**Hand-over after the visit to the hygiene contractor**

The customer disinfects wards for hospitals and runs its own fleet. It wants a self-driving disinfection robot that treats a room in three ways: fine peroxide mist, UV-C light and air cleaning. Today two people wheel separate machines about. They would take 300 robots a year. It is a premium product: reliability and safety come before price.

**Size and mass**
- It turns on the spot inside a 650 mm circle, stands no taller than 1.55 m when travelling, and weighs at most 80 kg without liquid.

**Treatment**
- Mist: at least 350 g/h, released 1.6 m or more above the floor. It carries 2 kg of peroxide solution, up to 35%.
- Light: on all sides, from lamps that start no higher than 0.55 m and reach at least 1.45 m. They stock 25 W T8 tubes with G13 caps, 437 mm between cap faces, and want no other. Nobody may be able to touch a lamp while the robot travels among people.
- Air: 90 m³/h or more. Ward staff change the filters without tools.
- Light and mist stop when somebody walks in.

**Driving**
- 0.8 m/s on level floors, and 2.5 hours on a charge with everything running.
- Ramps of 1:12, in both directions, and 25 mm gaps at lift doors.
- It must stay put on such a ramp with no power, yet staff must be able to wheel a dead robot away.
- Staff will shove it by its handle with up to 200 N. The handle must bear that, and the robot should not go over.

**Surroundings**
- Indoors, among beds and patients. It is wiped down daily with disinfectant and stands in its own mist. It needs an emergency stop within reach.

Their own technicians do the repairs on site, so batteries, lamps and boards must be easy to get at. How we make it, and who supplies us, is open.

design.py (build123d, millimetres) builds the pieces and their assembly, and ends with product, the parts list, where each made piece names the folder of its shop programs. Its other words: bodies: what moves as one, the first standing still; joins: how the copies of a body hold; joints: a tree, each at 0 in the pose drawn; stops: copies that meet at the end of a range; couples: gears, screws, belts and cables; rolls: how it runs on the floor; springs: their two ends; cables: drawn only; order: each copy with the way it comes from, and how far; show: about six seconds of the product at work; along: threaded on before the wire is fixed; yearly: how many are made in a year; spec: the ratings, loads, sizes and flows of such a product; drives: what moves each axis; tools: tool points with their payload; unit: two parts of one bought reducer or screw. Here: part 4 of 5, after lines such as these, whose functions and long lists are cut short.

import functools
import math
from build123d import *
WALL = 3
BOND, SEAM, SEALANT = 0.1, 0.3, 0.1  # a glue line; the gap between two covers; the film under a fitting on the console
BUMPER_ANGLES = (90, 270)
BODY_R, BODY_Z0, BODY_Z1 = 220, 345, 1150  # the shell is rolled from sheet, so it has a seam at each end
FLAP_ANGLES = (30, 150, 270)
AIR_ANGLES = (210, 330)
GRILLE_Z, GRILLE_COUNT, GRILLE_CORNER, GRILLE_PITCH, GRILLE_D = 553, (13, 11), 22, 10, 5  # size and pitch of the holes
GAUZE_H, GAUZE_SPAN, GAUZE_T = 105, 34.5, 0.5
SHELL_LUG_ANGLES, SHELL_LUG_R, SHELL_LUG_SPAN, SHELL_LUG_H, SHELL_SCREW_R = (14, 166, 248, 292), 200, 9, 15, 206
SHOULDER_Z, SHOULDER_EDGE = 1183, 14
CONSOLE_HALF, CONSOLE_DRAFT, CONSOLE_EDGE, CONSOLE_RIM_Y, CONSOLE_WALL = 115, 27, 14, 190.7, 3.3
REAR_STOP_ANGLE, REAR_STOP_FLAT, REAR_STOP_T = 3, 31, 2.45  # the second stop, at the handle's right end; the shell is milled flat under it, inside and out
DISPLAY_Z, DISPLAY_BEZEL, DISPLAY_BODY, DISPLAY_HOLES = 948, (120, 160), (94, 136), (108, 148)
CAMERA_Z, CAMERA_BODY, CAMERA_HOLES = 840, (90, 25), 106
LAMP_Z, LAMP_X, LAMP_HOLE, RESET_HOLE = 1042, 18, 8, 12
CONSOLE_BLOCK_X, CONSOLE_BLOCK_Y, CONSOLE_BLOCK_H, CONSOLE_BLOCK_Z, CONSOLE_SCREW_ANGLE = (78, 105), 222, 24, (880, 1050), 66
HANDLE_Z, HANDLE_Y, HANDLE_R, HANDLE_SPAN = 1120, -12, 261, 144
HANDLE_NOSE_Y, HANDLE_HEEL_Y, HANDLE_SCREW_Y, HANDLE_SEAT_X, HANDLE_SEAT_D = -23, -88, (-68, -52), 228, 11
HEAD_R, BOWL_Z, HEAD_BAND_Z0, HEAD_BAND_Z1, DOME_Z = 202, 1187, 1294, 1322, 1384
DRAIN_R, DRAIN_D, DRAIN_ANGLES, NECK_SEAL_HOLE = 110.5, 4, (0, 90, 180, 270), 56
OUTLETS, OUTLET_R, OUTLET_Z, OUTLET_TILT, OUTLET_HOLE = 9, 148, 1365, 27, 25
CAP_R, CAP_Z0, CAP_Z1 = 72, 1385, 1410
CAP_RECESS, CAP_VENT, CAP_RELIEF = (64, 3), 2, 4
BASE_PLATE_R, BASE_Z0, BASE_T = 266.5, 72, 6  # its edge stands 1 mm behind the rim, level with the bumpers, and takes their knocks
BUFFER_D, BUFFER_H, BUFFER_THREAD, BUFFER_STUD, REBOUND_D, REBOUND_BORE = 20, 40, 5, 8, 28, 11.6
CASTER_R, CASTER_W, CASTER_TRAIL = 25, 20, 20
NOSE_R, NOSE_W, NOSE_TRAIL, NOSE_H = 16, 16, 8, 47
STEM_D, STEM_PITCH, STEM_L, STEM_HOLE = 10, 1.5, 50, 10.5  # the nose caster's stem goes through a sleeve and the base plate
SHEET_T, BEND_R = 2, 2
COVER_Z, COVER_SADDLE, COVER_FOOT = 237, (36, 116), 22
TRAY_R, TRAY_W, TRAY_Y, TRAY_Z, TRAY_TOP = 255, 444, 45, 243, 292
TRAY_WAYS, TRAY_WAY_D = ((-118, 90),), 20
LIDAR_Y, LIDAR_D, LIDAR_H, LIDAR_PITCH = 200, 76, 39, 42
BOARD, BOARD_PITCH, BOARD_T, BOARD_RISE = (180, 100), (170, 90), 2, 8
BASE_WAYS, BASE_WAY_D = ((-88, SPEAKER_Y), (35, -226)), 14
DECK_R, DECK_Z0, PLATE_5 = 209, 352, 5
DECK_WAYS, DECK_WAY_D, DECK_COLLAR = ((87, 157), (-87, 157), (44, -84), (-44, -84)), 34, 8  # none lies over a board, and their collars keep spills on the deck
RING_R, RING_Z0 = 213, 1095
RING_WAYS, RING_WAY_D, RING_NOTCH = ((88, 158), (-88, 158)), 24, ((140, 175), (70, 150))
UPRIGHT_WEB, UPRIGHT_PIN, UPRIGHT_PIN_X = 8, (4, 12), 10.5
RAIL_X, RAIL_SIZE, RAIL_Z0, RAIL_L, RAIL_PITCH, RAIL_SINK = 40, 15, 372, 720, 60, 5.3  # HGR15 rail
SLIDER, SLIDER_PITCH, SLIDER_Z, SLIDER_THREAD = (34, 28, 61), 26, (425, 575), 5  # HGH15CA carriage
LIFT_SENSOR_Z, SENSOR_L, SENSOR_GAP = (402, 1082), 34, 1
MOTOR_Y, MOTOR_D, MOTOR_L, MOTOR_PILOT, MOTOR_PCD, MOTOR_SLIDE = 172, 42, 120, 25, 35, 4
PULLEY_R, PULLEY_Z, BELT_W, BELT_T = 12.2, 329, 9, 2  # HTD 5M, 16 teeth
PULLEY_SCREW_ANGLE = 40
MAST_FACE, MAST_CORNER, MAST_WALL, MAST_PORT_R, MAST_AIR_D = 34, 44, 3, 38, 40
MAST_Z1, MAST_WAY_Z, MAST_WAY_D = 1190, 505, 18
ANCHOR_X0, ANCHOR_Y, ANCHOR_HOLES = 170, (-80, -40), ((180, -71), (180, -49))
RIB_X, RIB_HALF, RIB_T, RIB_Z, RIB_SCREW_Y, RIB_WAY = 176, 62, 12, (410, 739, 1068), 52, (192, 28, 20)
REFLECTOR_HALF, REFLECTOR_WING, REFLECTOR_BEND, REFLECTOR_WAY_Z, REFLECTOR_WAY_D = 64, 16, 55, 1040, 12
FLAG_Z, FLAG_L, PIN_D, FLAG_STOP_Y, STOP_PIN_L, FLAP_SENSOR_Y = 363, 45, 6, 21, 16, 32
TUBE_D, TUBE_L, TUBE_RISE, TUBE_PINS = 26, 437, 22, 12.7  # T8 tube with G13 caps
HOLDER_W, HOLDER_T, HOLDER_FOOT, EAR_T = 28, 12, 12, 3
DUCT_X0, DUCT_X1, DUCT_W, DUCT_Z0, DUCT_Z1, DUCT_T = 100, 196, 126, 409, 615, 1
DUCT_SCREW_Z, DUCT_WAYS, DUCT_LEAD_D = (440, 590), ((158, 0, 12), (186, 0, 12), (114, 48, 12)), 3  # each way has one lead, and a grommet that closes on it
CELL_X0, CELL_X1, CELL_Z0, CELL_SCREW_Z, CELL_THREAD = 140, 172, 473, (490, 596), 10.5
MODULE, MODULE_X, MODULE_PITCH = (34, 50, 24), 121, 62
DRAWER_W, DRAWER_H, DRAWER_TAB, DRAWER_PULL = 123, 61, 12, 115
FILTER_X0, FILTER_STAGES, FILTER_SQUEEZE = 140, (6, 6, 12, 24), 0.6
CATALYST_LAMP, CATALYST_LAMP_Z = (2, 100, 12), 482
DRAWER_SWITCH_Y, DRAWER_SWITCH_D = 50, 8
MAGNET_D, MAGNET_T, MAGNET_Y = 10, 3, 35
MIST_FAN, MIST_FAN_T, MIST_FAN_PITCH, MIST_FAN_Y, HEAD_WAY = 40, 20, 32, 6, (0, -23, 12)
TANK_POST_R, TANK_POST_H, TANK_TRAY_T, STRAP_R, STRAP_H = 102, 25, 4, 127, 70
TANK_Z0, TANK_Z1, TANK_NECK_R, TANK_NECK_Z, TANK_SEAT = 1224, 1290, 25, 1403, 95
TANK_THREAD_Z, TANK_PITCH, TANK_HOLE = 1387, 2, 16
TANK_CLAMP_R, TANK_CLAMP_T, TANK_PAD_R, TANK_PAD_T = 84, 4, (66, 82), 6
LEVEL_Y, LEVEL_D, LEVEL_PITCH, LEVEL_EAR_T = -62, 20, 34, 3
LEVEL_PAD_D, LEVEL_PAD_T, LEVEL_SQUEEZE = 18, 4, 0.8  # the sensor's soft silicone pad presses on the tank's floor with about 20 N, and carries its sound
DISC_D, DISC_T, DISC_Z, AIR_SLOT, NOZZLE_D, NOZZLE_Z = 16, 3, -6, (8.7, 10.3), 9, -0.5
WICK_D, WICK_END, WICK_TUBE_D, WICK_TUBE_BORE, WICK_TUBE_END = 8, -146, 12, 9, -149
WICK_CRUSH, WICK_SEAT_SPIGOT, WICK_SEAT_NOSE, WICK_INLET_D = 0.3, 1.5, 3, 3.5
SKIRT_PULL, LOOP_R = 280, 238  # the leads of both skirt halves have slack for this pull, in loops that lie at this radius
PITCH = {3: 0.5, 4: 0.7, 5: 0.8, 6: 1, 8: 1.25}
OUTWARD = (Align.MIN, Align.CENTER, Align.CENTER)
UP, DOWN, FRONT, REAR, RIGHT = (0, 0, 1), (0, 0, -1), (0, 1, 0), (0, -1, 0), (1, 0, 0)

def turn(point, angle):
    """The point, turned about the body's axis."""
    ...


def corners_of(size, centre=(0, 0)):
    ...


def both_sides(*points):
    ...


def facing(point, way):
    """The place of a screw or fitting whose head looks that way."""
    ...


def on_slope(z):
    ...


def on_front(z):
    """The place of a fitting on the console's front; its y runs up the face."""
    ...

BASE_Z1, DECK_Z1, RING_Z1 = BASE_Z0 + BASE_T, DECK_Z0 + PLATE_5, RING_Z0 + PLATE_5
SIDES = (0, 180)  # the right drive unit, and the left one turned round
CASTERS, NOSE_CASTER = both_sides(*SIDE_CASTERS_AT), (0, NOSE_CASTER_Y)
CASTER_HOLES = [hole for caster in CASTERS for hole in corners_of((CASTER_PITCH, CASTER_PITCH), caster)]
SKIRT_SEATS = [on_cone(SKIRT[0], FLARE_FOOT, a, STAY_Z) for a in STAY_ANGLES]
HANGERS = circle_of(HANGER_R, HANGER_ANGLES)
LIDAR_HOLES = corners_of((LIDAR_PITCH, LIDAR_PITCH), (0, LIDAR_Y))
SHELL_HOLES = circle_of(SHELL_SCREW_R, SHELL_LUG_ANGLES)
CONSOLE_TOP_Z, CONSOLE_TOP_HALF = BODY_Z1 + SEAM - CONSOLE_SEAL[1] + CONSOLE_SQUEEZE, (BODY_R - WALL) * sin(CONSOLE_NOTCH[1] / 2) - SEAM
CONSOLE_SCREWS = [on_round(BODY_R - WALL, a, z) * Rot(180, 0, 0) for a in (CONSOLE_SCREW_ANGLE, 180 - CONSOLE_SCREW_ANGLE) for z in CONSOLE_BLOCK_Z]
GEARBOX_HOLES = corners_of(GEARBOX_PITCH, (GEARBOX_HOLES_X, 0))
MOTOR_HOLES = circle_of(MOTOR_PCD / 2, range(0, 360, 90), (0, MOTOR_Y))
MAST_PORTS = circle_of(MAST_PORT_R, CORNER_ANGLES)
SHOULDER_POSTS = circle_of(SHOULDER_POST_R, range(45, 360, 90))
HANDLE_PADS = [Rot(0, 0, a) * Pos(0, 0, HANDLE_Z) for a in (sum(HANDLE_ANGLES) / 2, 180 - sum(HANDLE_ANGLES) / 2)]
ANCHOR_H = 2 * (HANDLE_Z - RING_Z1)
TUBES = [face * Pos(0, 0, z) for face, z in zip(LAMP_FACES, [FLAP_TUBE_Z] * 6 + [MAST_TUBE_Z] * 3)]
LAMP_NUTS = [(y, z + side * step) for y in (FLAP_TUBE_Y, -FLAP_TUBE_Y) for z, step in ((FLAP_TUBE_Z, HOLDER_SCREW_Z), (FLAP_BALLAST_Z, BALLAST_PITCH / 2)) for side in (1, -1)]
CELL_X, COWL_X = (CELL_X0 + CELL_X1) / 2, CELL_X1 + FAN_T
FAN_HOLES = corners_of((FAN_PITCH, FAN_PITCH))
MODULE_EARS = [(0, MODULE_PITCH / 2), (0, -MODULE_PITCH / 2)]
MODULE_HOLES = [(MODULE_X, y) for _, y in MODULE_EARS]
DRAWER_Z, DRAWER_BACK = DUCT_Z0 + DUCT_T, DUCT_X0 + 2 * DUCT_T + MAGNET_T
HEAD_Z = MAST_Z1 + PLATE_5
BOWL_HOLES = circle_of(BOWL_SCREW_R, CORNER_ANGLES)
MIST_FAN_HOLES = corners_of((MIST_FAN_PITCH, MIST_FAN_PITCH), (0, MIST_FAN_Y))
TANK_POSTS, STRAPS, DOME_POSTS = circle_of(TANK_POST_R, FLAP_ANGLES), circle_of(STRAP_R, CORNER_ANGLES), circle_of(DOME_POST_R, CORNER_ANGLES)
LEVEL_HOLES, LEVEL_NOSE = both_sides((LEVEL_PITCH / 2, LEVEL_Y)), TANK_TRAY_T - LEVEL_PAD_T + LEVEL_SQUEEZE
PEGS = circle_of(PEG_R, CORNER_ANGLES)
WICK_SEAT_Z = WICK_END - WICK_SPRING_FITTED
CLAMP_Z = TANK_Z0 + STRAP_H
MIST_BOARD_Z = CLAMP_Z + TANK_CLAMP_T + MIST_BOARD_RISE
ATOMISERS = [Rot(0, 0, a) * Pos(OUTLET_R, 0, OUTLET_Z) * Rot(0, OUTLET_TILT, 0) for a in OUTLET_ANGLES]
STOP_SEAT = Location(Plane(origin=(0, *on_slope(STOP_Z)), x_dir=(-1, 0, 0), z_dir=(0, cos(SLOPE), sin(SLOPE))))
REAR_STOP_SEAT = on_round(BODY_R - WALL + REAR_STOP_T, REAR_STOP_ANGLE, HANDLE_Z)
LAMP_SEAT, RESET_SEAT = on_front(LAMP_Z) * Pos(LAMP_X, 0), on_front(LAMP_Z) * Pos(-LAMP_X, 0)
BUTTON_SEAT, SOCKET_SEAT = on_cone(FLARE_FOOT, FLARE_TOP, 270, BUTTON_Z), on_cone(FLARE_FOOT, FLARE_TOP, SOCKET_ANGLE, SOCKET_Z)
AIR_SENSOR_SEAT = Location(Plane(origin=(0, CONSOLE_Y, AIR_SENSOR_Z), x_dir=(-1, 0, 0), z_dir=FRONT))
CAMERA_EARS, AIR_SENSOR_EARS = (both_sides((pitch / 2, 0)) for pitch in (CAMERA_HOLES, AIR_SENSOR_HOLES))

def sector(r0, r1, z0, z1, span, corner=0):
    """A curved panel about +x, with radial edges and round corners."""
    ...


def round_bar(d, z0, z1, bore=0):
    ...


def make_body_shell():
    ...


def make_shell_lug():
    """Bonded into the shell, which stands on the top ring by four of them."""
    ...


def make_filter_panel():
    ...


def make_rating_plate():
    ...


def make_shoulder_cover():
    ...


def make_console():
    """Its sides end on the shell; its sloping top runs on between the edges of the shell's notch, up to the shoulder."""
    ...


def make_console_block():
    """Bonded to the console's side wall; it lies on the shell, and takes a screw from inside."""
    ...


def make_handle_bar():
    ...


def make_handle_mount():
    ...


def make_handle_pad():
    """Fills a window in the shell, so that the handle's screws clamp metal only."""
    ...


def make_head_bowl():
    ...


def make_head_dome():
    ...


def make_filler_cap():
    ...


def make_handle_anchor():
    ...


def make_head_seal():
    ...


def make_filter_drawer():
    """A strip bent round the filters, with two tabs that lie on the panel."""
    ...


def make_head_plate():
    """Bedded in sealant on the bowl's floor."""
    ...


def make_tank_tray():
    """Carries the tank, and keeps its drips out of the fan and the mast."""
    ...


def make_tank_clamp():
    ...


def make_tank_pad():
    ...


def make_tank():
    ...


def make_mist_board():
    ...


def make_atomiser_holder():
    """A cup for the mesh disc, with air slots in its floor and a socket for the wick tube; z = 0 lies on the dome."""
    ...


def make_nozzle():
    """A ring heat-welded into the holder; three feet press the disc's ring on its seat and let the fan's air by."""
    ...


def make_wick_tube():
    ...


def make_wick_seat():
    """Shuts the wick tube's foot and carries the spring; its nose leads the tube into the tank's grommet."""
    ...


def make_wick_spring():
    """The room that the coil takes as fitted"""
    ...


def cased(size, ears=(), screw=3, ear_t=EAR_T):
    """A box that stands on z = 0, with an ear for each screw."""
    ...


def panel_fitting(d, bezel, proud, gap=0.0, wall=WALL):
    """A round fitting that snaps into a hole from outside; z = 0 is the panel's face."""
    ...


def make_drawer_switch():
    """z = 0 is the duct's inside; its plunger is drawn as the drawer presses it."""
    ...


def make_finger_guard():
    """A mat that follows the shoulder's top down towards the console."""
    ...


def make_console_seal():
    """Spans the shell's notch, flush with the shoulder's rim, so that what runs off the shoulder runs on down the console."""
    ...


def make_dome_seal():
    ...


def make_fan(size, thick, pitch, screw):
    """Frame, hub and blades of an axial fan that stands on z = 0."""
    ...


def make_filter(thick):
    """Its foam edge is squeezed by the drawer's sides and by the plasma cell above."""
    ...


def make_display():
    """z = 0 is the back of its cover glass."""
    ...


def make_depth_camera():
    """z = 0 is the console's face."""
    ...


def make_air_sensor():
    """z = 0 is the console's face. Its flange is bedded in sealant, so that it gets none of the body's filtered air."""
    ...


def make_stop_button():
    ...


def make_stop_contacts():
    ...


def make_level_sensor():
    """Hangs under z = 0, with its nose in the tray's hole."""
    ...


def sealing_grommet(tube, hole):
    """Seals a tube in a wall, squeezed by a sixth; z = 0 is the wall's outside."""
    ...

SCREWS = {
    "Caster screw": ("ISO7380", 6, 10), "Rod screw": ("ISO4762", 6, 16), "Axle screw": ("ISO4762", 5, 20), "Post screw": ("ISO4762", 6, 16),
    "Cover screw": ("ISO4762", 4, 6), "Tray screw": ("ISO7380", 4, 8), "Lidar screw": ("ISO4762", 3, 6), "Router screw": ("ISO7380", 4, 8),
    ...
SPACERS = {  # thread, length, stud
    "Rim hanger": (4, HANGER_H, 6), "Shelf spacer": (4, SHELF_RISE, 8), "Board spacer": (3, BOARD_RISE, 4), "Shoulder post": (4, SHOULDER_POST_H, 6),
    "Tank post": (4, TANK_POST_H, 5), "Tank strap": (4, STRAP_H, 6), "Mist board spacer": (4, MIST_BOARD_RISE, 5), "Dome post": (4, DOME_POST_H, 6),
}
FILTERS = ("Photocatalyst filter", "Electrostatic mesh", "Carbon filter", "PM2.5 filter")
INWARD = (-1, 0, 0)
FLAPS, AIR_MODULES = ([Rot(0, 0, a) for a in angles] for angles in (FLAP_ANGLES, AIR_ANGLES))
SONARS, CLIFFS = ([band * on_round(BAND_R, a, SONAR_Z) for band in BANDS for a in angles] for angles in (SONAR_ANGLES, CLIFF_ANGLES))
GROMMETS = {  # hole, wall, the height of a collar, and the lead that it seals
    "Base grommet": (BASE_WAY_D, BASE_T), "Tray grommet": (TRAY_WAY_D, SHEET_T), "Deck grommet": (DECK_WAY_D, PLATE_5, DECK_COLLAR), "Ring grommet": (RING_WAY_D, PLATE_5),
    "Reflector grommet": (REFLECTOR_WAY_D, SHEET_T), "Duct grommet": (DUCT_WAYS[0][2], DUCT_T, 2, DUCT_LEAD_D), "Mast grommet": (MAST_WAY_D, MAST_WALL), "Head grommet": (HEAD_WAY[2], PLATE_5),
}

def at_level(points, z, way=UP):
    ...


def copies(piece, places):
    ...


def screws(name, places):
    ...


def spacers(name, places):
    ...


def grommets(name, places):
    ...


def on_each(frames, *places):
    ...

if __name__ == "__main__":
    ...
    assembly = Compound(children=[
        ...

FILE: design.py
        *screws("Fan screw", on_each(AIR_MODULES, *[facing((COWL_X + DUCT_T, y, GRILLE_Z + z), (1, 0, 0)) for y, z in FAN_HOLES])),  # Fan screw
        *copies(cased(MODULE, MODULE_EARS), on_each(AIR_MODULES, Pos(MODULE_X, 0, DUCT_Z1))),  # Plasma supply
        *screws("Supply screw", on_each(AIR_MODULES, *at_level(MODULE_HOLES, DUCT_Z1 + EAR_T))),  # Supply screw
        *copies(round_bar(MAGNET_D, 0, MAGNET_T), on_each(AIR_MODULES, *[facing((DUCT_X0 + DUCT_T, y, DRAWER_Z + DRAWER_H / 2), (1, 0, 0)) for y in (MAGNET_Y, -MAGNET_Y)])),  # Drawer magnet
        *copies(make_drawer_switch(), on_each(AIR_MODULES, facing((DUCT_X0 + DUCT_T, DRAWER_SWITCH_Y, DRAWER_Z + DRAWER_H / 2), RIGHT))),  # Drawer switch
        *copies(Box(*CATALYST_LAMP, align=OUTWARD), on_each(AIR_MODULES, Pos(DUCT_X0 + DUCT_T, 0, CATALYST_LAMP_Z))),  # Catalyst lamp
        *copies(make_filter_drawer(), on_each(AIR_MODULES, Pos(0, 0, DRAWER_Z))),  # Filter drawer
        *copies(make_filter_panel(), AIR_MODULES),  # Filter panel
        *copies(make_filter(FILTER_STAGES[0]), on_each(AIR_MODULES, Pos(FILTER_X0, 0, DRAWER_Z))),  # Photocatalyst filter
        *copies(make_filter(FILTER_STAGES[1]), on_each(AIR_MODULES, Pos(FILTER_X0 + FILTER_STAGES[0], 0, DRAWER_Z))),  # Electrostatic mesh
        *copies(make_filter(FILTER_STAGES[2]), on_each(AIR_MODULES, Pos(FILTER_X0 + sum(FILTER_STAGES[:2]), 0, DRAWER_Z))),  # Carbon filter
        *copies(make_filter(FILTER_STAGES[3]), on_each(AIR_MODULES, Pos(FILTER_X0 + sum(FILTER_STAGES[:3]), 0, DRAWER_Z))),  # PM2.5 filter
        # covers of the body
        Location() * make_body_shell(),  # Body shell-1
        *copies(make_shell_lug(), [Rot(0, 0, a) * Pos(0, 0, RING_Z1) for a in SHELL_LUG_ANGLES]),  # Shell lug
        *screws("Lug screw", at_level(SHELL_HOLES, RING_Z1 + SHELL_LUG_H)),  # Lug screw
        *copies(sector(BODY_R - WALL - GAUZE_T, BODY_R - WALL, GRILLE_Z - GAUZE_H / 2, GRILLE_Z + GAUZE_H / 2, GAUZE_SPAN), AIR_MODULES),  # Lint filter
        Rot(0, 0, 270) * make_rating_plate(),  # Rating plate-1
        Location() * make_console(),  # Console-1
        Pos(0, on_slope(BODY_Z1 + SEAM)[0], CONSOLE_TOP_Z) * make_console_seal(),  # Console seal-1
        *copies(make_console_block(), [Pos(0, 0, z) * Rot(0, side, 0) for side in SIDES for z in CONSOLE_BLOCK_Z]),  # Console block
        *screws("Block screw", CONSOLE_SCREWS),  # Block screw
        on_front(DISPLAY_Z) * Pos(0, 0, SEALANT) * make_display(),  # Display-1
        on_front(CAMERA_Z) * make_depth_camera(),  # Depth camera-1
        AIR_SENSOR_SEAT * make_air_sensor(),  # Air sensor-1
        *screws("Console screw", [on_front(DISPLAY_Z) * facing((x, y, -CONSOLE_WALL), DOWN) for x, y in corners_of(DISPLAY_HOLES)]
                + [seat * Pos(x, y, SEALANT) for seat, ears in ((on_front(CAMERA_Z), CAMERA_EARS), (AIR_SENSOR_SEAT, AIR_SENSOR_EARS)) for x, y in ears]),  # Console screw
        LAMP_SEAT * panel_fitting(LAMP_HOLE, LAMP_HOLE + 3, 2, wall=CONSOLE_WALL),  # Status lamp-1
        RESET_SEAT * panel_fitting(RESET_HOLE, RESET_HOLE + 3, 2, wall=CONSOLE_WALL),  # Reset button-1
        *copies(make_stop_button(), [seat * Pos(0, 0, SEALANT) for seat in (STOP_SEAT, REAR_STOP_SEAT)]),  # Stop button
        *copies(make_stop_contacts(), [STOP_SEAT, REAR_STOP_SEAT * Pos(0, 0, CONSOLE_WALL - REAR_STOP_T)]),  # Stop contacts
        *copies(make_handle_anchor(), [Pos(0, 0, HANDLE_Z) * Rot(0, side, 0) for side in SIDES]),  # Handle anchor
        *screws("Anchor screw", at_level(both_sides(*ANCHOR_HOLES), RING_Z1 + ANCHOR_H)),  # Anchor screw
        *copies(make_handle_pad(), HANDLE_PADS),  # Handle pad
        Pos(0, HANDLE_Y, HANDLE_Z) * make_handle_bar(),  # Handle bar-1
        *copies(make_handle_mount(), [Pos(0, 0, HANDLE_Z) * Rot(0, side, 0) for side in SIDES]),  # Handle mount
        *screws("Handle screw", [facing((side * HANDLE_SEAT_X, y, HANDLE_Z), (side, 0, 0)) for side in (1, -1) for y in HANDLE_SCREW_Y]),  # Handle screw
        *spacers("Shoulder post", at_level(SHOULDER_POSTS, RING_Z1)),  # Shoulder post
        Location() * make_shoulder_cover(),  # Shoulder cover-1
        *screws("Shoulder screw", at_level(SHOULDER_POSTS, SHOULDER_Z)),  # Shoulder screw
        Pos(0, 0, SHOULDER_Z) * make_head_seal(),  # Head seal-1
        Location() * make_finger_guard(),  # Finger guard-1
        # head
        Location() * make_head_bowl(),  # Head bowl-1
        Location() * make_dome_seal(),  # Dome seal-1
        Pos(0, 0, MAST_Z1) * make_head_plate(),  # Head plate-1
        *screws("Bowl screw", at_level(BOWL_HOLES, BOWL_Z, DOWN)),  # Bowl screw
        *screws("Head screw", at_level(MAST_PORTS, HEAD_Z)),  # Head screw
        Pos(0, MIST_FAN_Y, HEAD_Z) * make_fan(MIST_FAN, MIST_FAN_T, MIST_FAN_PITCH, 3),  # Mist fan-1
        *screws("Mist fan screw", at_level(MIST_FAN_HOLES, HEAD_Z + MIST_FAN_T)),  # Mist fan screw
        *spacers("Tank post", at_level(TANK_POSTS, HEAD_Z)),  # Tank post
        Pos(0, 0, HEAD_Z + TANK_POST_H) * make_tank_tray(),  # Tank tray-1
        Pos(0, LEVEL_Y, HEAD_Z + TANK_POST_H) * make_level_sensor(),  # Level sensor-1
        Pos(0, LEVEL_Y, HEAD_Z + TANK_POST_H + LEVEL_NOSE) * round_bar(LEVEL_PAD_D, 0, LEVEL_PAD_T),  # Level pad-1
        *spacers("Tank strap", at_level(STRAPS, TANK_Z0)),  # Tank strap
        *screws("Tank peg", at_level(PEGS, TANK_Z0)),  # Tank peg
        Location() * make_tank(),  # Tank-1
        Pos(0, 0, TANK_Z1) * make_tank_pad(),  # Tank pad-1
        Pos(0, 0, CLAMP_Z) * make_tank_clamp(),  # Tank clamp-1
        *screws("Tank screw", at_level(TANK_POSTS, TANK_Z0) + at_level(STRAPS, CLAMP_Z + TANK_CLAMP_T)),  # Tank screw
        *spacers("Mist board spacer", at_level(DOME_POSTS, CLAMP_Z + TANK_CLAMP_T)),  # Mist board spacer
        Pos(0, 0, MIST_BOARD_Z) * make_mist_board(),  # Mist board-1
        *spacers("Dome post", at_level(DOME_POSTS, MIST_BOARD_Z + BOARD_T)),  # Dome post
        Location() * make_head_dome(),  # Head dome-1
        Pos(0, 0, DOME_Z) * sealing_grommet(2 * TANK_NECK_R, NECK_SEAL_HOLE),  # Neck seal-1
        *screws("Dome screw", at_level(DOME_POSTS, DOME_Z)),  # Dome screw
        *copies(sealing_grommet(WICK_TUBE_D, TANK_HOLE), on_each(ATOMISERS, Pos(0, 0, -TANK_SEAT))),  # Grommet
        *copies(make_atomiser_holder(), ATOMISERS),  # Atomiser holder
        *copies(make_wick_tube(), ATOMISERS),  # Wick tube
        *copies(round_bar(WICK_D, WICK_END, DISC_Z + WICK_CRUSH), ATOMISERS),  # Wick
        *copies(make_wick_spring(), on_each(ATOMISERS, Pos(0, 0, WICK_SEAT_Z))),  # Wick spring
        *copies(make_wick_seat(), ATOMISERS),  # Wick seat
        *copies(round_bar(DISC_D, DISC_Z, DISC_Z + DISC_T), ATOMISERS),  # Atomiser disc
        *copies(make_nozzle(), ATOMISERS),  # Nozzle
        Pos(0, 0, CAP_Z0) * make_filler_cap(),  # Filler cap-1
        # linings of the cables' ways
        *grommets("Base grommet", at_level(BASE_WAYS, BASE_Z0)),  # Base grommet
        *grommets("Tray grommet", at_level(TRAY_WAYS, TRAY_Z)),  # Tray grommet
        *grommets("Deck grommet", at_level(DECK_WAYS, DECK_Z0)),  # Deck grommet
        *grommets("Ring grommet", at_level(RING_WAYS, RING_Z0)),  # Ring grommet
        *grommets("Reflector grommet", on_each(FLAPS, facing((RIB_X, 0, REFLECTOR_WAY_Z), INWARD))),  # Reflector grommet
        *grommets("Duct grommet", on_each(AIR_MODULES, *[Pos(x, y, DUCT_Z1 - DUCT_T) for x, y, _ in DUCT_WAYS])),  # Duct grommet
        *grommets("Mast grommet", on_each(FLAPS[:1], facing((MAST_FACE - MAST_WALL, 0, MAST_WAY_Z), (1, 0, 0)))),  # Mast grommet
        *grommets("Head grommet", at_level([HEAD_WAY[:2]], MAST_Z1)),  # Head grommet
    ])


# ================================================================ the product
def made(name, material, finish, **more):
    return {name: {"folder": name.lower().replace(" ", "_"), "material": material, "finish": finish, **more}}


def bought(name, sold_as, finish, grams, material=None, threads=()):
    return {name: {"bought": sold_as, "finish": finish, "grams": grams, **({"material": material} if material else {}), **({"threads": list(threads)} if threads else {})}}


def thread(d, start, way, length, male=False, pitch=None):
    return {"male": male, "d": d, "pitch": pitch or PITCH[d], "from": list(start), "to": [s + w * length for s, w in zip(start, way)]}


def some(name, first, last=None):
    """The copies first to last, or 1 to first."""
    return [f"{name}-{k}" for k in (range(first, last + 1) if last else range(1, first + 1))]


def set_of(name, k, count):
    """The copies of the k-th set (from 0), where each set has count of them."""
    return some(name, k * count + 1, (k + 1) * count)


def put(names, way=None, travel=30, **more):
    return {"put": names if isinstance(names, list) else [names], **({"from": [round(w, 5) for w in way], "travel": travel} if way else {}), **more}


def group(name, *steps):
    return {"group": name, "steps": list(steps)}


def axis_of(place):
    return tuple(Plane(place).z_dir)


def against(way):
    return tuple(-w for w in way)


WHITE, BLACK, ALU, BLACK_ALU, STEEL = "white plastic", "black plastic", "aluminium", "black paint", "stainless steel"
AL_SHEET, AL_BAR, AL_PROFILE = "aluminium 5052-H32", "aluminium 6061-T6", "aluminium 6063-T6"
HUB_MOTOR = "brushless hub motor 6.5 inch 24 V 150 W, 5 N m, with Hall sensors, 1024-line encoder and spring-applied brake 4 N m (coil 0.45 A) with latching release lever and lever switch"
CASTER = "swivel castor 50 mm, 40 kg, plate 60 x 60"
STEM_CASTER = "compact swivel castor 32 mm, 80 kg, offset 8, height 47, threaded stem M10 x 50"
LIFT_MOTOR = "DC gear motor 42 mm 24 V 40 W, 6:1, 500 rpm, 0.6 N m, with Hall encoder"
FLAP_MOTOR = "DC worm gear motor 24 V 8 W, 10 rpm, 2 N m, hollow shaft 8 with flat"
LEAD_SCREW = "lead screw Tr12x3 stainless with machined ends and polymer flange nut"
CONTACTS = "charging contact plate, 2 poles, 30 V 20 A"
LEVEL_SENSOR = "dry-coupled ultrasonic level sensor 24 V with silicone pad, reads 0 to 100 mm through a tank's floor"
STOP = "emergency stop button 22 mm, 40 mm head, two NC contacts 24 V 6 A"

PIECES = {
    **made("Apron", "ABS", BLACK), **made("Base rim", "ASA", WHITE), **made("Sensor band", "ABS", BLACK), **made("Neck ring", "ASA", WHITE),
    **made("Front skirt", "ASA", WHITE), **made("Rear skirt", "ASA", WHITE), **made("Handle pad", AL_SHEET, ALU), **made("Fan cowl", "stainless steel 430", STEEL),
    **made("Body shell", "ASA", WHITE), **made("Flap skin", "ASA", WHITE), **made("Filter panel", "ASA", WHITE), **made("Rating plate", AL_SHEET, ALU),
    **made("Shoulder cover", "ASA", WHITE), **made("Console", "ASA", "#8d9296 plastic"), **made("Head bowl", "ASA", WHITE), **made("Head dome", "ASA", WHITE),
    **made("Handle bar", AL_PROFILE, "white paint"), **made("Handle mount", AL_BAR, "white paint"), **made("Handle anchor", AL_BAR, ALU),
    **made("Filler cap", "PP", WHITE, threads=[thread(2 * TANK_NECK_R, (0, 0, CAP_RECESS[1]), UP, TANK_NECK_Z - CAP_Z0 - CAP_RECESS[1] - CAP_RELIEF, pitch=TANK_PITCH)]),
    **made("Tank", "HDPE", WHITE, threads=[thread(2 * TANK_NECK_R, (0, 0, TANK_NECK_Z), DOWN, TANK_NECK_Z - TANK_THREAD_Z, True, TANK_PITCH)]),
    **made("Base plate", "mild steel S235", "black paint"), **made("Axle block", AL_BAR, ALU), **made("Axle clamp", "mild steel S235", "zinc steel"),
    **made("Bridge", "mild steel S235", "zinc steel"), **made("Guide rod", "steel C45", "chrome"), **made("Wheel spring", "stainless steel 304", STEEL),

    **made("Rebound ring", "rubber EPDM", "black rubber"), **made("Deck post", AL_BAR, BLACK_ALU), **made("Battery cover", AL_SHEET, ALU),
    **made("Battery pad", "foam", "black rubber"), **made("Lidar tray", AL_SHEET, BLACK_ALU), **made("Shelf", AL_SHEET, ALU),
    **made("Power board", "FR4", "green plastic"), **made("Motion board", "FR4", "green plastic"), **made("Mist board", "FR4", "green plastic"),
    **made("Deck", AL_SHEET, ALU), **made("Top ring", AL_SHEET, ALU), **made("Lift column", AL_PROFILE, ALU), **made("Upright", AL_PROFILE, ALU),
    **made("Carriage plate", AL_SHEET, ALU), **made("Mast", AL_PROFILE, ALU), **made("Mast foot", AL_BAR, ALU), **made("Mast yoke", AL_BAR, ALU),
    **made("Screw foot housing", AL_BAR, ALU), **made("Screw head housing", AL_BAR, ALU), **made("Flap housing", AL_BAR, ALU), **made("Drive block", AL_BAR, ALU),
    **made("Lower pivot", "stainless steel 303", STEEL), **made("Upper pivot", "stainless steel 303", STEEL), **made("Flap rib", AL_BAR, ALU),
    **made("Reflector", AL_SHEET, ALU), **made("Air duct", "stainless steel 430", STEEL), **made("Filter drawer", "stainless steel 430", STEEL),
    **made("Head seal", "foam", "black rubber"), **made("Head plate", AL_SHEET, ALU), **made("Tank tray", AL_SHEET, ALU), **made("Tank clamp", AL_SHEET, ALU),
    **made("Tank pad", "foam", "black rubber"), **made("Atomiser holder", "PP", WHITE), **made("Nozzle", "PP", WHITE), **made("Wick tube", "PP", WHITE),
    **made("Wick seat", "PP", WHITE), **made("Wick spring", "stainless steel 304", STEEL), **made("Shell lug", "ASA", WHITE), **made("Console block", "ASA", WHITE),
    **made("Skirt stay", AL_SHEET, ALU), **made("Battery clamp", AL_SHEET, ALU), **made("Battery runner", "acetal (POM)", BLACK),
    **{name: {"bought": f"{standard} {'M' * (standard != 'TAPPING')}{d}x{length}", "finish": STEEL} for name, (standard, d, length) in SCREWS.items()},
    **{name: {"bought": f"hexagon spacer M{d} x {length}, male-female, stainless", "finish": STEEL, "material": "stainless steel 303",
              "threads": [thread(d, (0, 0, 0), DOWN, stud, True), thread(d, (0, 0, length), DOWN, min(length - 1, 10))]} for name, (d, length, stud) in SPACERS.items()},
    **{f"{use} bearing {ring}": {"bought": f"BEARING {size}", "finish": STEEL} for use, size in (("Flap", 6001), ("Screw", 608)) for ring in ("outer", "inner")},  # stainless, sealed
    **{name: {"bought": f"cable grommet for a {hole} mm hole in {wall} mm" + "".join(f", airtight on a {d} mm lead" for d in more[1:]), "finish": "black rubber", "material": "rubber EPDM"}
       for name, (hole, wall, *more) in GROMMETS.items()},
    **bought("Flag pin", f"slotted spring pin ISO 8752 {PIN_D} x {FLAG_L}", "zinc steel", 6, "spring steel"), **bought("Stop pin", f"slotted spring pin ISO 8752 {PIN_D} x {STOP_PIN_L}", "zinc steel", 2, "spring steel"),
    **bought("Upright pin", f"slotted spring pin ISO 8752 {UPRIGHT_PIN[0]} x {UPRIGHT_PIN[1]}", "zinc steel", 1, "spring steel"), "Stay nut": {"bought": "CLINCH M4"},
    **bought("Rod washer", "heavy washer DIN 7349, 6.4 x 17 x 3", "zinc steel", 5),
    "Cover standoff": {"bought": f"STANDOFF M4x{TRAY_Z - COVER_Z + SHEET_T}"}, "Lamp nut": {"bought": "CLINCH M3"}, "Sensor nut": {"bought": "ISO4035 M8x1"}, "Drawer magnet": {"bought": f"MAGNET {MAGNET_D}x{MAGNET_T}"},
    **bought("Hub motor stator", HUB_MOTOR, "steel", 1350), **bought("Hub motor rotor", HUB_MOTOR, "black paint", 1150), **bought("Tyre", HUB_MOTOR, "black rubber", 400, "TPU"),
    **bought("Hub motor brake", HUB_MOTOR, "zinc steel", 580), **bought("Brake lever", HUB_MOTOR, "red paint", 25),
    **bought("Caster plate", CASTER, "zinc steel", 110), **bought("Caster fork", CASTER, "zinc steel", 80), **bought("Caster wheel", CASTER, "dark grey plastic", 45),
    **bought("Nose caster stem", STEM_CASTER, "zinc steel", 65, threads=[thread(STEM_D, (0, 0, NOSE_H), UP, STEM_L, True, STEM_PITCH)]),
    **bought("Nose caster fork", STEM_CASTER, "zinc steel", 40), **bought("Nose caster wheel", STEM_CASTER, "dark grey plastic", 15),
    **bought("Stem sleeve", "spacer sleeve 10.5 x 22 x 25, steel, zinc-plated", "zinc steel", 58), "Stem washer": {"bought": f"ISO7089 M{STEM_D}"}, "Stem nut": {"bought": f"ISO7040 M{STEM_D}"},
    **bought("Guide bush", "linear ball bush LM12LUU 12 x 21 x 57, stainless, sealed", STEEL, 80),
    **bought("Buffer", "rubber buffer 20 x 40 with M5 stud", "black rubber", 22, "rubber NR", [thread(BUFFER_THREAD, (0, 0, 0), DOWN, BUFFER_STUD, True)]),
    **bought("Top stop", "rubber buffer 16 x 8 with M4 stud", "black rubber", 5, "rubber NR", [thread(4, (0, 0, 0), DOWN, PLATE_5, True)]),
    **bought("Battery", "LiFePO4 battery 25.6 V 40 Ah with protection board (BMS) and charge gauge on CAN, thermistor, isolator and 50 A fuse", "blue plastic", 9600),
    **bought("Lidar", "2D lidar 360 degrees 30 m, 5 V 2 W", BLACK, 190, threads=[thread(3, (x, y - LIDAR_Y, 0), UP, 6) for x, y in LIDAR_HOLES]),
    **bought("Router", "Wi-Fi client router 12 V 3 W", BLACK, 160), **bought("Wheel driver", "two-channel brushless servo driver 24 V, 15 A rated, 30 A peak, CAN, with two 1 A outputs for holding brakes (half voltage once lifted), two switch inputs, and dynamic brake: relays that rest closed put 1 ohm across each motor", "black paint", 380),
    **bought("Computer", "fanless computer 12 V 25 W with CAN, inertial unit and audio amplifier", "dark grey paint", 850),
    **bought("Contact block", CONTACTS, BLACK, 130), **bought("Charging contact", CONTACTS, "copper", 22, "copper"),
    **bought("Speaker", "boxed speaker 4 ohm 5 W", BLACK, 60), **bought("Cliff sensor", "time-of-flight cliff sensor 5 V, 1 m, beam 25 degrees down, RS-485, snap-in", BLACK, 8),
    **bought("Safety relay", "two-channel safety relay 24 V 3 W for a stop button and two 8k2 safety edges, with monitored reset, feedback loop and signal contact", "yellow plastic", 290),
    **bought("Contactor", "DC contactor 60 A with mirror contact, coil 24 V 3 W with suppressor", BLACK, 170),
    **bought("Reset button", "push button 12 mm 30 V 1 A, sealed, snap-in", "blue plastic", 5),
    **bought("Presence sensor", "FMCW radar person sensor for vehicles, 60 GHz, 120 degrees, 6 m, 24 V 2 W, own-motion compensation over CAN, contact closed while the room is empty", BLACK, 25),
    **bought("Chain bracket", "end bracket with strain relief for a 9 x 15 energy chain", BLACK, 6, "PA6"),
    **bought("Air sensor", "panel air sensor for peroxide, humidity, temperature and PM2.5, with sampling fan, 5 V, RS-485", BLACK, 120, threads=[thread(3, (x, y, -CONSOLE_WALL), DOWN, 6) for x, y in AIR_SENSOR_EARS]),
    **bought("Ultrasonic sensor", "ultrasonic range sensor 40 kHz 5 V, RS-485, snap-in", BLACK, 8),
    **bought("Safety edge", "rubber safety edge 25 x 12 x 530, self-adhesive, with 8k2 end resistor", "black rubber", 130, "rubber EPDM"),
    **bought("Docking camera", "infrared docking camera 5 V 1 W with black window", BLACK, 35),
    **bought("Power button", "latching push button 16 mm 30 V 5 A, snap-in", "light grey plastic", 8), **bought("Charging socket", "DC charging socket 30 V 10 A, snap-in", "grey plastic", 8),
    **bought("Rail", "profile rail HGR15 x 720, stainless", STEEL, 1040),
    **bought("Slider", "ball carriage HGH15CA, stainless", STEEL, 180, threads=[thread(4, (x, -SLIDER[1], z), FRONT, SLIDER_THREAD) for x, z in corners_of((SLIDER_PITCH, SLIDER_PITCH))]),
    **bought("Lead screw", LEAD_SCREW, STEEL, 520, "stainless steel 304"), **bought("Lead nut", LEAD_SCREW, "light grey plastic", 18, "acetal (POM)"),
    **bought("Lift motor", LIFT_MOTOR, "black paint", 680, threads=[thread(4, (x, y - MOTOR_Y, 0), UP, 8) for x, y in MOTOR_HOLES]), **bought("Lift motor shaft", LIFT_MOTOR, "steel", 40),
    **bought("Pulley", "toothed pulley HTD 5M, 16 teeth, bore 8", ALU, 20, threads=[thread(4, (-9, 0, BELT_W + 7), (1, 0, 0), 5.5)]),
    **bought("Belt", "toothed belt HTD 280-5M-9", "black rubber", 10, "rubber CR"),
    **bought("Limit sensor", "inductive proximity sensor M8x1, 24 V, NPN, flush, 3 mm on all metals", STEEL, 12, threads=[thread(8, (0, 0, 0), DOWN, SENSOR_L, True, 1)]),
    **bought("Flap motor", FLAP_MOTOR, "zinc steel", 340, threads=[thread(4, (x, y, 0), DOWN, 10) for x, y in GEARBOX_HOLES]), **bought("Flap motor output", FLAP_MOTOR, "steel", 30),
    **bought("UV tube", "UV-C tube T8 G13 25 W, 253.7 nm, low ozone", "clear", 70, "glass"), **bought("Lamp holder", "G13 twist-lock lamp holder, ceramic, with a spring clip for each pin", WHITE, 22),
    **bought("Ballast", "electronic ballast 24 V DC (20 to 30) for one 25 W tube", ALU, 85),
    **bought("Plasma cell", "plasma air-cleaning cassette 5 kV, insulated", "dark grey plastic", 260,
             threads=[thread(4, (CELL_X1, y, GRILLE_Z + z), INWARD, CELL_THREAD) for y, z in FAN_HOLES] + [thread(4, (CELL_X, s * (DUCT_W / 2 - DUCT_T), z), (0, -s, 0), CELL_THREAD) for z in CELL_SCREW_Z for s in (1, -1)]),
    **bought("Air fan", "fan 120 x 25, 24 V 17 W, 360 Pa", BLACK, 160), **bought("Mist fan", "sealed fan 40 x 20, 24 V 2 W", BLACK, 30),
    **bought("Plasma supply", "potted plasma supply 24 V 8 W", BLACK, 80), **bought("Catalyst lamp", "UV-A LED strip 365 nm 100 x 12, 24 V 2 W, self-adhesive", WHITE, 6),
    **bought("Drawer switch", "plunger door switch 30 V 1 A, 1.5 N, snap-in", BLACK, 4), **bought("Lint filter", "polyester lint filter gauze 130 x 105, self-adhesive edge", WHITE, 3, "fabric"),
    **{name: {"bought": f"{name.lower()} 122 x 64 x {thick}, foam-edged", "finish": "light grey plastic", "material": "foam", "grams": 15 + thick} for name, thick in zip(FILTERS, FILTER_STAGES)},
    **bought("Display", "touch display 6 inch with cover glass, 12 V 4 W", BLACK, 280, threads=[thread(3, (x, y, 0), UP, 5.5) for x, y in corners_of(DISPLAY_HOLES)]),
    **bought("Depth camera", "depth camera USB 5 V 2 W", BLACK, 80, threads=[thread(3, (x, y, -CONSOLE_WALL), DOWN, 6) for x, y in CAMERA_EARS]),
    **bought("Status lamp", "LED indicator 8 mm 24 V 0.3 W, snap-in", "blue plastic", 4),
    **bought("Stop button", STOP, "#8c1c28 plastic", 25, threads=[thread(22, (0, 0, 0), DOWN, 16, True, 1)]),
    **bought("Stop contacts", STOP, BLACK, 30, threads=[thread(22, (0, 0, -CONSOLE_WALL), DOWN, 14, pitch=1)]),
    **bought("Level sensor", LEVEL_SENSOR, BLACK, 12), **bought("Level pad", LEVEL_SENSOR, "light grey plastic", 1, "silicone"),
    **bought("Grommet", "push-in grommet 12 x 16, FKM", "black rubber", 1, "rubber FKM"),
    **bought("Neck seal", "push-in grommet 50 x 56, FKM", "black rubber", 6, "rubber FKM"),
    **bought("Finger guard", "pressure mat ring 330 x 242 x 2, closes at 3 N, with 8k2 end resistor, sealed, self-adhesive", WHITE, 70, "TPE"),
    **bought("Console seal", "closed-cell foam tape 4 x 3, self-adhesive", WHITE, 0.4, "foam"),
    **bought("Dome seal", "closed-cell foam tape 5 x 2, self-adhesive", WHITE, 2, "foam"), **bought("Cowl seal", "closed-cell foam tape 12 x 6 with slip film, self-adhesive", "black rubber", 4, "foam"),
    **bought("Wick", "hydrophilic bonded fibre wick 8 x 140", WHITE, 2, "felt"),
    **bought("Atomiser disc", "ultrasonic mesh atomiser 16 mm, 108 kHz 2 W, 45 g/h, in silicone ring", "dark grey plastic", 2, "silicone"),
}


def lamp_copies(k):
    return [f"UV tube-{k + 1}", f"Ballast-{k + 1}", *set_of("Lamp holder", k, 2), *set_of("Holder screw", k, 2), *set_of("Ballast screw", k, 2)]


def lamp_steps(k):
    """Holders and ballast are screwed on; the tube goes into its slots and is given a quarter turn."""
    out, centre = tuple(Plane(TUBES[k]).x_dir), tuple((TUBES[k] * Pos(TUBE_RISE, 0)).position)
    return [put([f"Ballast-{k + 1}", *set_of("Lamp holder", k, 2)], out), put(set_of("Holder screw", k, 2) + set_of("Ballast screw", k, 2), out, 10),
            put(f"UV tube-{k + 1}", out, 40, turn={"at": centre, "axis": UP, "angle": 90})]


def drive_unit_steps(k):
    return [group(f"drive unit {k + 1}", put(f"Axle block-{k + 1}"), put(set_of("Guide bush", k, 2), DOWN, 80),
                  put([f"Hub motor stator-{k + 1}", f"Hub motor rotor-{k + 1}", f"Tyre-{k + 1}", f"Hub motor brake-{k + 1}", f"Brake lever-{k + 1}"], DOWN), put(f"Axle clamp-{k + 1}", DOWN), put(set_of("Axle screw", k, 4), DOWN)),
            put(f"@drive unit {k + 1}", UP, 180), put(set_of("Wheel spring", k, 2), UP, 60),
            group(f"bridge {k + 1}", put(f"Bridge-{k + 1}"), put(f"Buffer-{k + 1}", DOWN)), put(f"@bridge {k + 1}", UP, 50),
            put(set_of("Rod washer", k + 2, 2), UP, 10), put(set_of("Rod screw", k + 2, 2), UP)]


def bearing(use, k):
    return [f"{use} bearing outer-{k}", f"{use} bearing inner-{k}"]


def flap_drive_steps(k):
    return [group(f"drive block {k + 1}", put(f"Drive block-{k + 1}"), put(bearing("Flap", 2 * k + 1), UP, 12)), put(f"@drive block {k + 1}", DOWN),
            put([f"Flap motor-{k + 1}", f"Flap motor output-{k + 1}"], DOWN), put(set_of("Drive screw", k, 4), UP, 35)]


def flap_steps(k):
    out = turn((1, 0, 0), FLAP_ANGLES[k])
    return [group(f"lower pivot {k + 1}", put(f"Lower pivot-{k + 1}"), put(f"Flag pin-{k + 1}", turn(FRONT, FLAP_ANGLES[k]), 20)),
            group(f"flap {k + 1}", put(f"Reflector-{k + 1}"), put(set_of("Lamp nut", k, len(LAMP_NUTS)), out, 10), put(f"Reflector grommet-{k + 1}", against(out), 10), put(set_of("Flap rib", k, 3), out), put(set_of("Rib screw", k, 6), against(out), 15),
                  put(f"@lower pivot {k + 1}", DOWN, 20), put(f"Upper pivot-{k + 1}", UP, 20), put(set_of("Pivot set screw", k, 2), against(out), 15),
                  put(f"Flap skin-{k + 1}", out), *lamp_steps(2 * k), *lamp_steps(2 * k + 1)),
            put(f"@flap {k + 1}", UP, 60)]


def air_module_steps(k):
    out, side = turn((1, 0, 0), AIR_ANGLES[k]), turn(FRONT, AIR_ANGLES[k])
    return [put(f"Air duct-{k + 1}", out), put(set_of("Duct grommet", k, len(DUCT_WAYS)), UP, 10), put(set_of("Duct screw", k, 2), out, 15),
            put([*set_of("Drawer magnet", k, 2), f"Drawer switch-{k + 1}", f"Catalyst lamp-{k + 1}"], out, 115),
            put(f"Plasma cell-{k + 1}", out, 70), put(set_of("Cell screw", 2 * k, 2), side, 15), put(set_of("Cell screw", 2 * k + 1, 2), against(side), 15),
            put(f"Air fan-{k + 1}", out, 35), put(f"Fan cowl-{k + 1}", out), put(set_of("Fan screw", k, 4), out, 40), put(f"Cowl seal-{k + 1}", out),
            put(f"Plasma supply-{k + 1}", UP), put(set_of("Supply screw", k, 2), UP, 15)]


def drawer_steps(k):
    out = turn((1, 0, 0), AIR_ANGLES[k])
    return [group(f"drawer {k + 1}", put(f"Filter drawer-{k + 1}"), put(f"Filter panel-{k + 1}", out), *[put(f"{name}-{k + 1}", UP, 70) for name in FILTERS]), put(f"@drawer {k + 1}", out, 125)]


def atomiser_steps(k):
    out = axis_of(ATOMISERS[k])
    return [group(f"atomiser {k + 1}", put(f"Atomiser holder-{k + 1}"), put(f"Wick tube-{k + 1}", against(out), 15), put(f"Atomiser disc-{k + 1}", out, 12),
                  put(f"Nozzle-{k + 1}", out, 10), put(f"Wick-{k + 1}", against(out), 147), put(f"Wick spring-{k + 1}", against(out), 10), put(f"Wick seat-{k + 1}", against(out), 10)),
            put(f"@atomiser {k + 1}", out, 165)]


def stay_steps(k):
    return [group(f"stay {k + 1}", put(f"Skirt stay-{k + 1}"), put(f"Stay nut-{k + 1}", against(axis_of(SKIRT_SEATS[k])), 10)), put(f"@stay {k + 1}", UP), put(set_of("Stay screw", k, 2), UP, 10)]


def band_steps(k):
    fittings = [(name, n, places[n]) for name, places in (("Ultrasonic sensor", SONARS), ("Cliff sensor", CLIFFS)) for n in range(k * len(places) // 2, (k + 1) * len(places) // 2)]
    return [put(f"Sensor band-{k + 1}", DOWN, 15), *[put(f"{name}-{n + 1}", axis_of(place), 20) for name, n, place in fittings]]


def steps_for(recipe, count):
    return [step for k in range(count) for step in recipe(k)]


FACE = axis_of(on_front(DISPLAY_Z))
CASTER_UNITS = [*[[f"Caster {part}-{k + 1}" for part in ("plate", "fork", "wheel")] for k in range(len(CASTERS))], [f"Nose caster {part}-1" for part in ("stem", "fork", "wheel")]]
SWIVELS = [*[(*caster, CASTER_TRAIL, CASTER_R) for caster in CASTERS], (*NOSE_CASTER, NOSE_TRAIL, NOSE_R)]
# Service. Tubes: open the flaps and raise the head. Filters: hook the drawer out by its slot; the lint filter is vacuumed through the grille.
# Atomisers: draw each out of its outlet and part its in-line plug. Tank: from the power button on, the display shows its level, and a voice says when it is full; a hand pump empties it.
# Battery: take off the front skirt, turn the isolator, pull two plugs, undo the clamp's two screws and draw it out. Fuses, boards and plugs: behind the rear skirt.
# Lidar, belt (it comes off with both pulleys) and flap motors: behind either half. A half is drawn off on the slack of its leads and stood on the floor; their plugs are then pulled at the boards.
# With the front skirt off, a dead robot's two brake levers are thrown, and it is pushed away by its handle; a dead lift is wound up by the hexagon under its screw.
# Air modules and lift: raise the head, take off handle and drawers, unplug the console, the second stop button and the finger guard, and slide shoulder and shell up.
ORDER = [
    put("Base plate-1"), put(some("Base grommet", 2), UP, 10), put(some("Deck post", 4), UP), put(some("Post foot screw", 4), DOWN, 25),
    *[put(unit, DOWN) for unit in CASTER_UNITS[:-1]], put(some("Caster screw", len(CASTER_HOLES)), DOWN, 10),
    group("nose caster", put(CASTER_UNITS[-1]), put("Stem sleeve-1", UP, 55)), put("@nose caster", DOWN), put("Stem washer-1", UP), put("Stem nut-1", UP),
    put(some("Guide rod", 4), UP), put(some("Rod washer", 4), DOWN, 10), put(some("Rod screw", 4), DOWN, 20), put(some("Rebound ring", 4), UP, 140), *steps_for(drive_unit_steps, 2),
    put(["Contact block-1", *some("Charging contact", 2)], DOWN), put(some("Contact screw", 2), DOWN, 10),
    put("Speaker-1", DOWN), put(some("Sensor screw", 2), DOWN, 10), put(some("Rim hanger", len(HANGERS)), DOWN, 10), *steps_for(stay_steps, 4),
    put(some("Battery runner", 2), UP), put(some("Runner screw", 4), DOWN, 20),
    group("cover", put("Battery cover-1"), put(some("Cover standoff", 6), DOWN, 10), put("Battery pad-1", FRONT), put("Battery pad-3", DOWN)), put("@cover", UP, 175), put(some("Cover screw", 6), UP, 10),
    put("Router-1", UP), put(some("Router screw", 2), UP, 10), put("Wheel driver-1", UP), put(some("Driver screw", 4), UP, 10),
    put(set_of("Shelf spacer", 0, 4), UP, 10), put("Shelf-1", UP), put("Computer-1", UP), put(set_of("Board screw", 0, 4), UP, 10),
    *[step for k, board in ((1, "Power board-1"), (2, "Motion board-1")) for step in (
        put(set_of("Shelf spacer", k, 4), UP, 10), put(f"Shelf-{k + 1}", UP), put(set_of("Board spacer", k - 1, 4), UP, 10), put(board, UP), put(set_of("Board screw", k, 4), UP, 10))],
    put(some("Shelf screw", 4), UP, 10),
    group("lidar", put("Lidar tray-1"), put("Tray grommet-1", UP, 10), put("Lidar-1", UP), put(some("Lidar screw", 4), DOWN, 10)), put("@lidar", UP, 115), put(some("Tray screw", 4), UP, 10),
    group("rim", put("Base rim-1"), *[put(f"Safety edge-{k + 1}", turn((1, 0, 0), a)) for k, a in enumerate(BUMPER_ANGLES)]),
    put("@rim", DOWN, 150), put("Apron-1", DOWN, 40), put(some("Rim screw", len(HANGERS)), DOWN, 15),
    group("screw foot", put("Screw foot housing-1"), put(bearing("Screw", 2), DOWN, 20), put(bearing("Screw", 1), DOWN, 12)),
    group("mast", put("Mast-1"), put("Mast yoke-1", DOWN, 130), put("Mast grommet-1", turn((1, 0, 0), FLAP_ANGLES[0]), 10),
          put(some("Yoke set screw", 1), turn((1, 0, 0), AIR_ANGLES[0]), 15), put("Yoke set screw-2", turn((1, 0, 0), AIR_ANGLES[1]), 15),
          put("Mast foot-1", DOWN), put(some("Mast screw", 3), DOWN, 25), put(["Lead screw-1", "Lead nut-1"], DOWN, 720), put(some("Nut screw", 2), DOWN, 15), *lamp_steps(6), *lamp_steps(7), *lamp_steps(8)),
    group("belt", put(some("Pulley", 2)), put("Belt-1", in_place="wound")),  # a closed belt, looped over both loose pulleys
    group("tower", put("Deck-1"), put(some("Deck grommet", 4), UP, 10), put(some("Stop pin", 6) + some("Upright pin", 4), UP, 10), *steps_for(flap_drive_steps, 3), put(some("Limit sensor", 6), DOWN, 15), put(some("Sensor nut", 6), DOWN, 30),
          put("@screw foot", UP), put(some("Housing screw", 3), UP, 15), put(some("Buffer", 3, 4), UP, 10),
          put(["Safety relay-1", *some("Contactor", 2)], DOWN), put(some("Relay screw", 6), DOWN, 10),
          put("Lift column-1", UP), put(some("Column screw", 4), DOWN, 20), put(some("Rail", 2), REAR, 10),
          put(some("Rail screw", 16), REAR, 18),  # the right rail against its rib; the left one's four stay slack for now
          put(some("Limit sensor", 7, 8), FRONT, 35), put(some("Sensor nut", 7, 8), REAR, 30),
          put(["Slider-1", "Slider-3"], UP, RAIL_L), put(["Slider-2", "Slider-4"], UP, RAIL_L), put("Carriage plate-1", REAR, 8), put(some("Slider screw", 16), REAR, 12),
          put(some("Rail screw", 17, 24), REAR, 18),  # the carriage is run along, and the left rail is tightened where it leads it
          put("Chain bracket-1", RIGHT, 10), put(some("Chain screw", 2), RIGHT, 10), put("Chain bracket-2", REAR, 10), put(some("Chain screw", 3, 4), REAR, 10),
          put("@mast", UP, 780), put(some("Arm screw", 4), FRONT, 50),
          put(["Lift motor-1", "Lift motor shaft-1"], UP, 40), put(some("Motor screw", 4), DOWN, 15),
          put("@belt", DOWN, 35), put(some("Pulley set screw", 2), turn(RIGHT, PULLEY_SCREW_ANGLE), 8),  # with the motor slid in; it is then drawn out to tension the belt
          put(some("Upright", 2), UP), put(some("Upright screw", 2), DOWN, 25)),
    put("@tower", UP, 60), put(some("Post screw", 4), UP, 20),
    put("Neck ring-1", UP, 870), put(some("Neck screw", 6), UP, 10),
    *steps_for(air_module_steps, 2), *steps_for(flap_steps, 3),
    group("ring", put("Top ring-1"), put(some("Ring grommet", 2), UP, 10), put(some("Top stop", 2), DOWN, 10),
          *[step for k, way in enumerate((UP, DOWN)) for step in (put(set_of("Presence sensor", k, 2), way), put(set_of("Presence screw", k, 4), way, 10))]),
    put("@ring", UP, 150), put(some("Column screw", 5, 8), UP, 20), put(some("Upright screw", 3, 4), UP, 25),
    group("screw head", put("Screw head housing-1"), put(bearing("Screw", 3), DOWN, 12)), put("@screw head", UP, 100),
    *[step for k in (1, 2, 3) for step in (group(f"flap head {k}", put(f"Flap housing-{k}"), put(bearing("Flap", 2 * k), DOWN, 12)), put(f"@flap head {k}", UP, 20))],
    put(some("Housing screw", 4, 15), UP, 15), put(some("Shoulder post", 4), UP, 10),
    group("console", put("Console-1"), put("Display-1", FACE, 20), put(some("Console screw", 4), against(FACE), 10), put("Depth camera-1", against(FACE), 15), put(some("Console screw", 5, 6), FACE, 10),
          put("Air sensor-1", REAR), put(some("Console screw", 7, 8), FRONT, 10),
          put(some("Console block", 4), REAR, 40), put(["Status lamp-1", "Reset button-1"], FACE, 20), put("Stop button-1", axis_of(STOP_SEAT), 20), put("Stop contacts-1", against(axis_of(STOP_SEAT)), 20)),
    group("body", put("Body shell-1"), put("@console", FRONT, 60), *[put(f"Block screw-{k + 1}", axis_of(place), 20) for k, place in enumerate(CONSOLE_SCREWS)], put("Rating plate-1", REAR),
          *[put(f"{name}-{k + 1}", turn(INWARD, a), 20) for name, angles in (("Shell lug", SHELL_LUG_ANGLES), ("Lint filter", AIR_ANGLES)) for k, a in enumerate(angles)],
          put("Stop button-2", axis_of(REAR_STOP_SEAT), 20), put("Stop contacts-2", against(axis_of(REAR_STOP_SEAT)), 20),
          *[put(f"Handle pad-{k + 1}", tuple(Plane(pad).x_dir), 10) for k, pad in enumerate(HANDLE_PADS)]), put("@body", UP, 860), put(some("Lug screw", 4), UP, 25),
    put("Handle anchor-1", INWARD, 20), put("Handle anchor-2", RIGHT, 20), put(some("Anchor screw", 4), UP, 50),
    group("handle", put("Handle bar-1"), put(some("Handle mount", 2), FRONT)), put("@handle", REAR, 150),
    put(some("Handle screw", 2), (1, 0, 0), 45), put(some("Handle screw", 3, 4), INWARD, 45), *steps_for(drawer_steps, 2),
    put("Console seal-1", UP), put("Shoulder cover-1", UP, 50), put(some("Shoulder screw", 4), UP, 10), put(["Head seal-1", "Finger guard-1"], UP),
    group("bowl", put("Head bowl-1"), put("Dome seal-1", DOWN, 110), put("Head plate-1", UP, 110), put("Head grommet-1", UP, 10), put(some("Bowl screw", 3), DOWN, 10), put("Mist fan-1", UP, 100), put(some("Mist fan screw", 4), UP, 30)),
    put("@bowl", UP), put(some("Head screw", 3), UP, 20), put(some("Tank post", 3), UP, 10),
    group("tray", put("Tank tray-1"), put(["Level sensor-1", "Level pad-1"], DOWN, 10), put(some("Sensor screw", 3, 4), DOWN, 10), put(some("Tank peg", 3), UP, 10)),
    put("@tray", UP, 85), put(some("Tank screw", 3), UP, 10), put(some("Tank strap", 3), UP, 10),
    group("tank", put("Tank-1"), *[put(f"Grommet-{k + 1}", axis_of(seat), 10) for k, seat in enumerate(ATOMISERS)]), put("@tank", UP, 85),
    put("Tank pad-1", UP, 120), put("Tank clamp-1", UP, 120), put(some("Tank screw", 4, 6), UP, 10), put(some("Mist board spacer", 3), UP, 10), put("Mist board-1", UP, 110), put(some("Dome post", 3), UP, 10),
    group("dome", put("Head dome-1"), put("Neck seal-1", UP, 10)), put("@dome", UP, 115), put(some("Dome screw", 3), UP, 12), *steps_for(atomiser_steps, OUTLETS),
    put("Filler cap-1", UP, 25),
    put("Battery-1", FRONT, 350), group("battery clamp", put("Battery clamp-1"), put("Battery pad-2", REAR)),
    put("@battery clamp", path=[[0, 2.5, 0], [0, 0, 2], [0, 27.5, 0], [0, 0, 28], [0, 140, 0]]), put(some("Battery clamp screw", 2), path=[[0, 0, 35], [0, 150, 0]]),
    group("nose", put("Front skirt-1"), *band_steps(0)), put("@nose", FRONT, SKIRT_PULL),
    group("tail", put("Rear skirt-1"), *band_steps(1), put("Docking camera-1", FRONT), put("Power button-1", axis_of(BUTTON_SEAT), 20), put("Charging socket-1", axis_of(SOCKET_SEAT), 20)), put("@tail", REAR, SKIRT_PULL),
    *[put(f"Skirt screw-{k + 1}", axis_of(seat), 12) for k, seat in enumerate(SKIRT_SEATS)],
]

HAND = ("right", "left")
BODIES = {
    "frame": ["Base plate-1"],
    **{f"{hand} axle": [f"Axle block-{k + 1}", f"Axle clamp-{k + 1}", f"Hub motor stator-{k + 1}", f"Hub motor brake-{k + 1}", *set_of("Axle screw", k, 4), *set_of("Guide bush", k, 2)] for k, hand in enumerate(HAND)},
    **{f"{hand} wheel": [f"Hub motor rotor-{k + 1}", f"Tyre-{k + 1}"] for k, hand in enumerate(HAND)},
    **{f"{hand} brake lever": [f"Brake lever-{k + 1}"] for k, hand in enumerate(HAND)},
    **{f"caster {part} {k}": [copy] for k, unit in enumerate(CASTER_UNITS, 1) for part, copy in zip(("fork", "wheel"), unit[1:])},
    "lift screw": ["Lead screw-1", "Pulley-1", "Pulley set screw-1", *some("Screw bearing inner", 3)],
    "lift rotor": ["Lift motor shaft-1", "Pulley-2", "Pulley set screw-2"],
    **{f"flap {k + 1}": [*[f"{name}-{k + 1}" for name in ("Reflector", "Reflector grommet", "Flap skin", "Lower pivot", "Upper pivot", "Flag pin", "Flap motor output")], *set_of("Flap rib", k, 3), *set_of("Rib screw", k, 6),
                         *set_of("Pivot set screw", k, 2), *set_of("Lamp nut", k, len(LAMP_NUTS)), *set_of("Flap bearing inner", k, 2), *lamp_copies(2 * k), *lamp_copies(2 * k + 1)] for k in range(3)},
    "head": [*[f"{name}-1" for name in ("Mast", "Mast grommet", "Head grommet", "Mast foot", "Mast yoke", "Carriage plate", "Lead nut", "Head bowl", "Head plate", "Mist fan", "Tank tray", "Level sensor", "Level pad", "Tank", "Tank pad",
                                        "Tank clamp", "Mist board", "Head dome", "Neck seal", "Dome seal")],
             *[copy for name, count in (("Slider", 4), ("Slider screw", 16), ("Arm screw", 4), ("Mast screw", 3), ("Yoke set screw", 2), ("Nut screw", 2), ("Bowl screw", 3), ("Head screw", 3),
                                        ("Mist fan screw", 4), ("Tank post", 3), ("Tank strap", 3), ("Tank peg", 3), ("Tank screw", 6), ("Mist board spacer", 3), ("Dome post", 3), ("Dome screw", 3)) for copy in some(name, count)],
             *[copy for name in ("Grommet", "Atomiser holder", "Wick tube", "Wick", "Wick spring", "Wick seat", "Atomiser disc", "Nozzle") for copy in some(name, OUTLETS)],
             *some("Sensor screw", 3, 4), "Chain bracket-2", *some("Chain screw", 3, 4), *lamp_copies(6), *lamp_copies(7), *lamp_copies(8)],
    "cap": ["Filler cap-1"],
    **{f"drawer {k}": [f"{name}-{k}" for name in ("Filter drawer", "Filter panel", *FILTERS)] for k in (1, 2)},
}

JOINS = [
    *[[f"Guide bush-{k + 1}", f"Axle block-{k // 2 + 1}", "glue"] for k in range(4)],  # retaining compound, which sets with the block on its rods
    *[[f"Battery pad-{k}", "Battery cover-1", "glue"] for k in (1, 3)], ["Battery pad-2", "Battery clamp-1", "glue"], *[[standoff, "Battery cover-1", "press"] for standoff in some("Cover standoff", 6)],
    *[[f"Cowl seal-{k}", f"Fan cowl-{k}", "glue"] for k in (1, 2)],
    *[[f"Stay nut-{k}", f"Skirt stay-{k}", "press"] for k in (1, 2, 3, 4)],
    *[[pin, plate, "press"] for k in (0, 1) for pin in set_of("Upright pin", k, 2) for plate in ("Deck-1", f"Upright-{k + 1}")],
    *[[contact, "Contact block-1", "glue"] for contact in some("Charging contact", 2)],  # moulded in by their maker
    *[[ring, "Lead screw-1", "press"] for ring in some("Screw bearing inner", 2)],  # push fits, and the balls keep the rings in place
    *[[f"Flap bearing inner-{2 * k - 1}", f"Lower pivot-{k}", "press"] for k in (1, 2, 3)],  # likewise
    *[[f"UV tube-{k + 1}", holder, "clamp"] for k in range(len(TUBES)) for holder in set_of("Lamp holder", k, 2)],  # a quarter turn into the holder's spring clips
    ["Sensor band-1", "Front skirt-1", "glue"], ["Sensor band-2", "Rear skirt-1", "glue"], ["Rating plate-1", "Body shell-1", "glue"],
    ["Docking camera-1", "Rear skirt-1", "glue"],  # by its flange; adhesive sealant fills the gap round its window
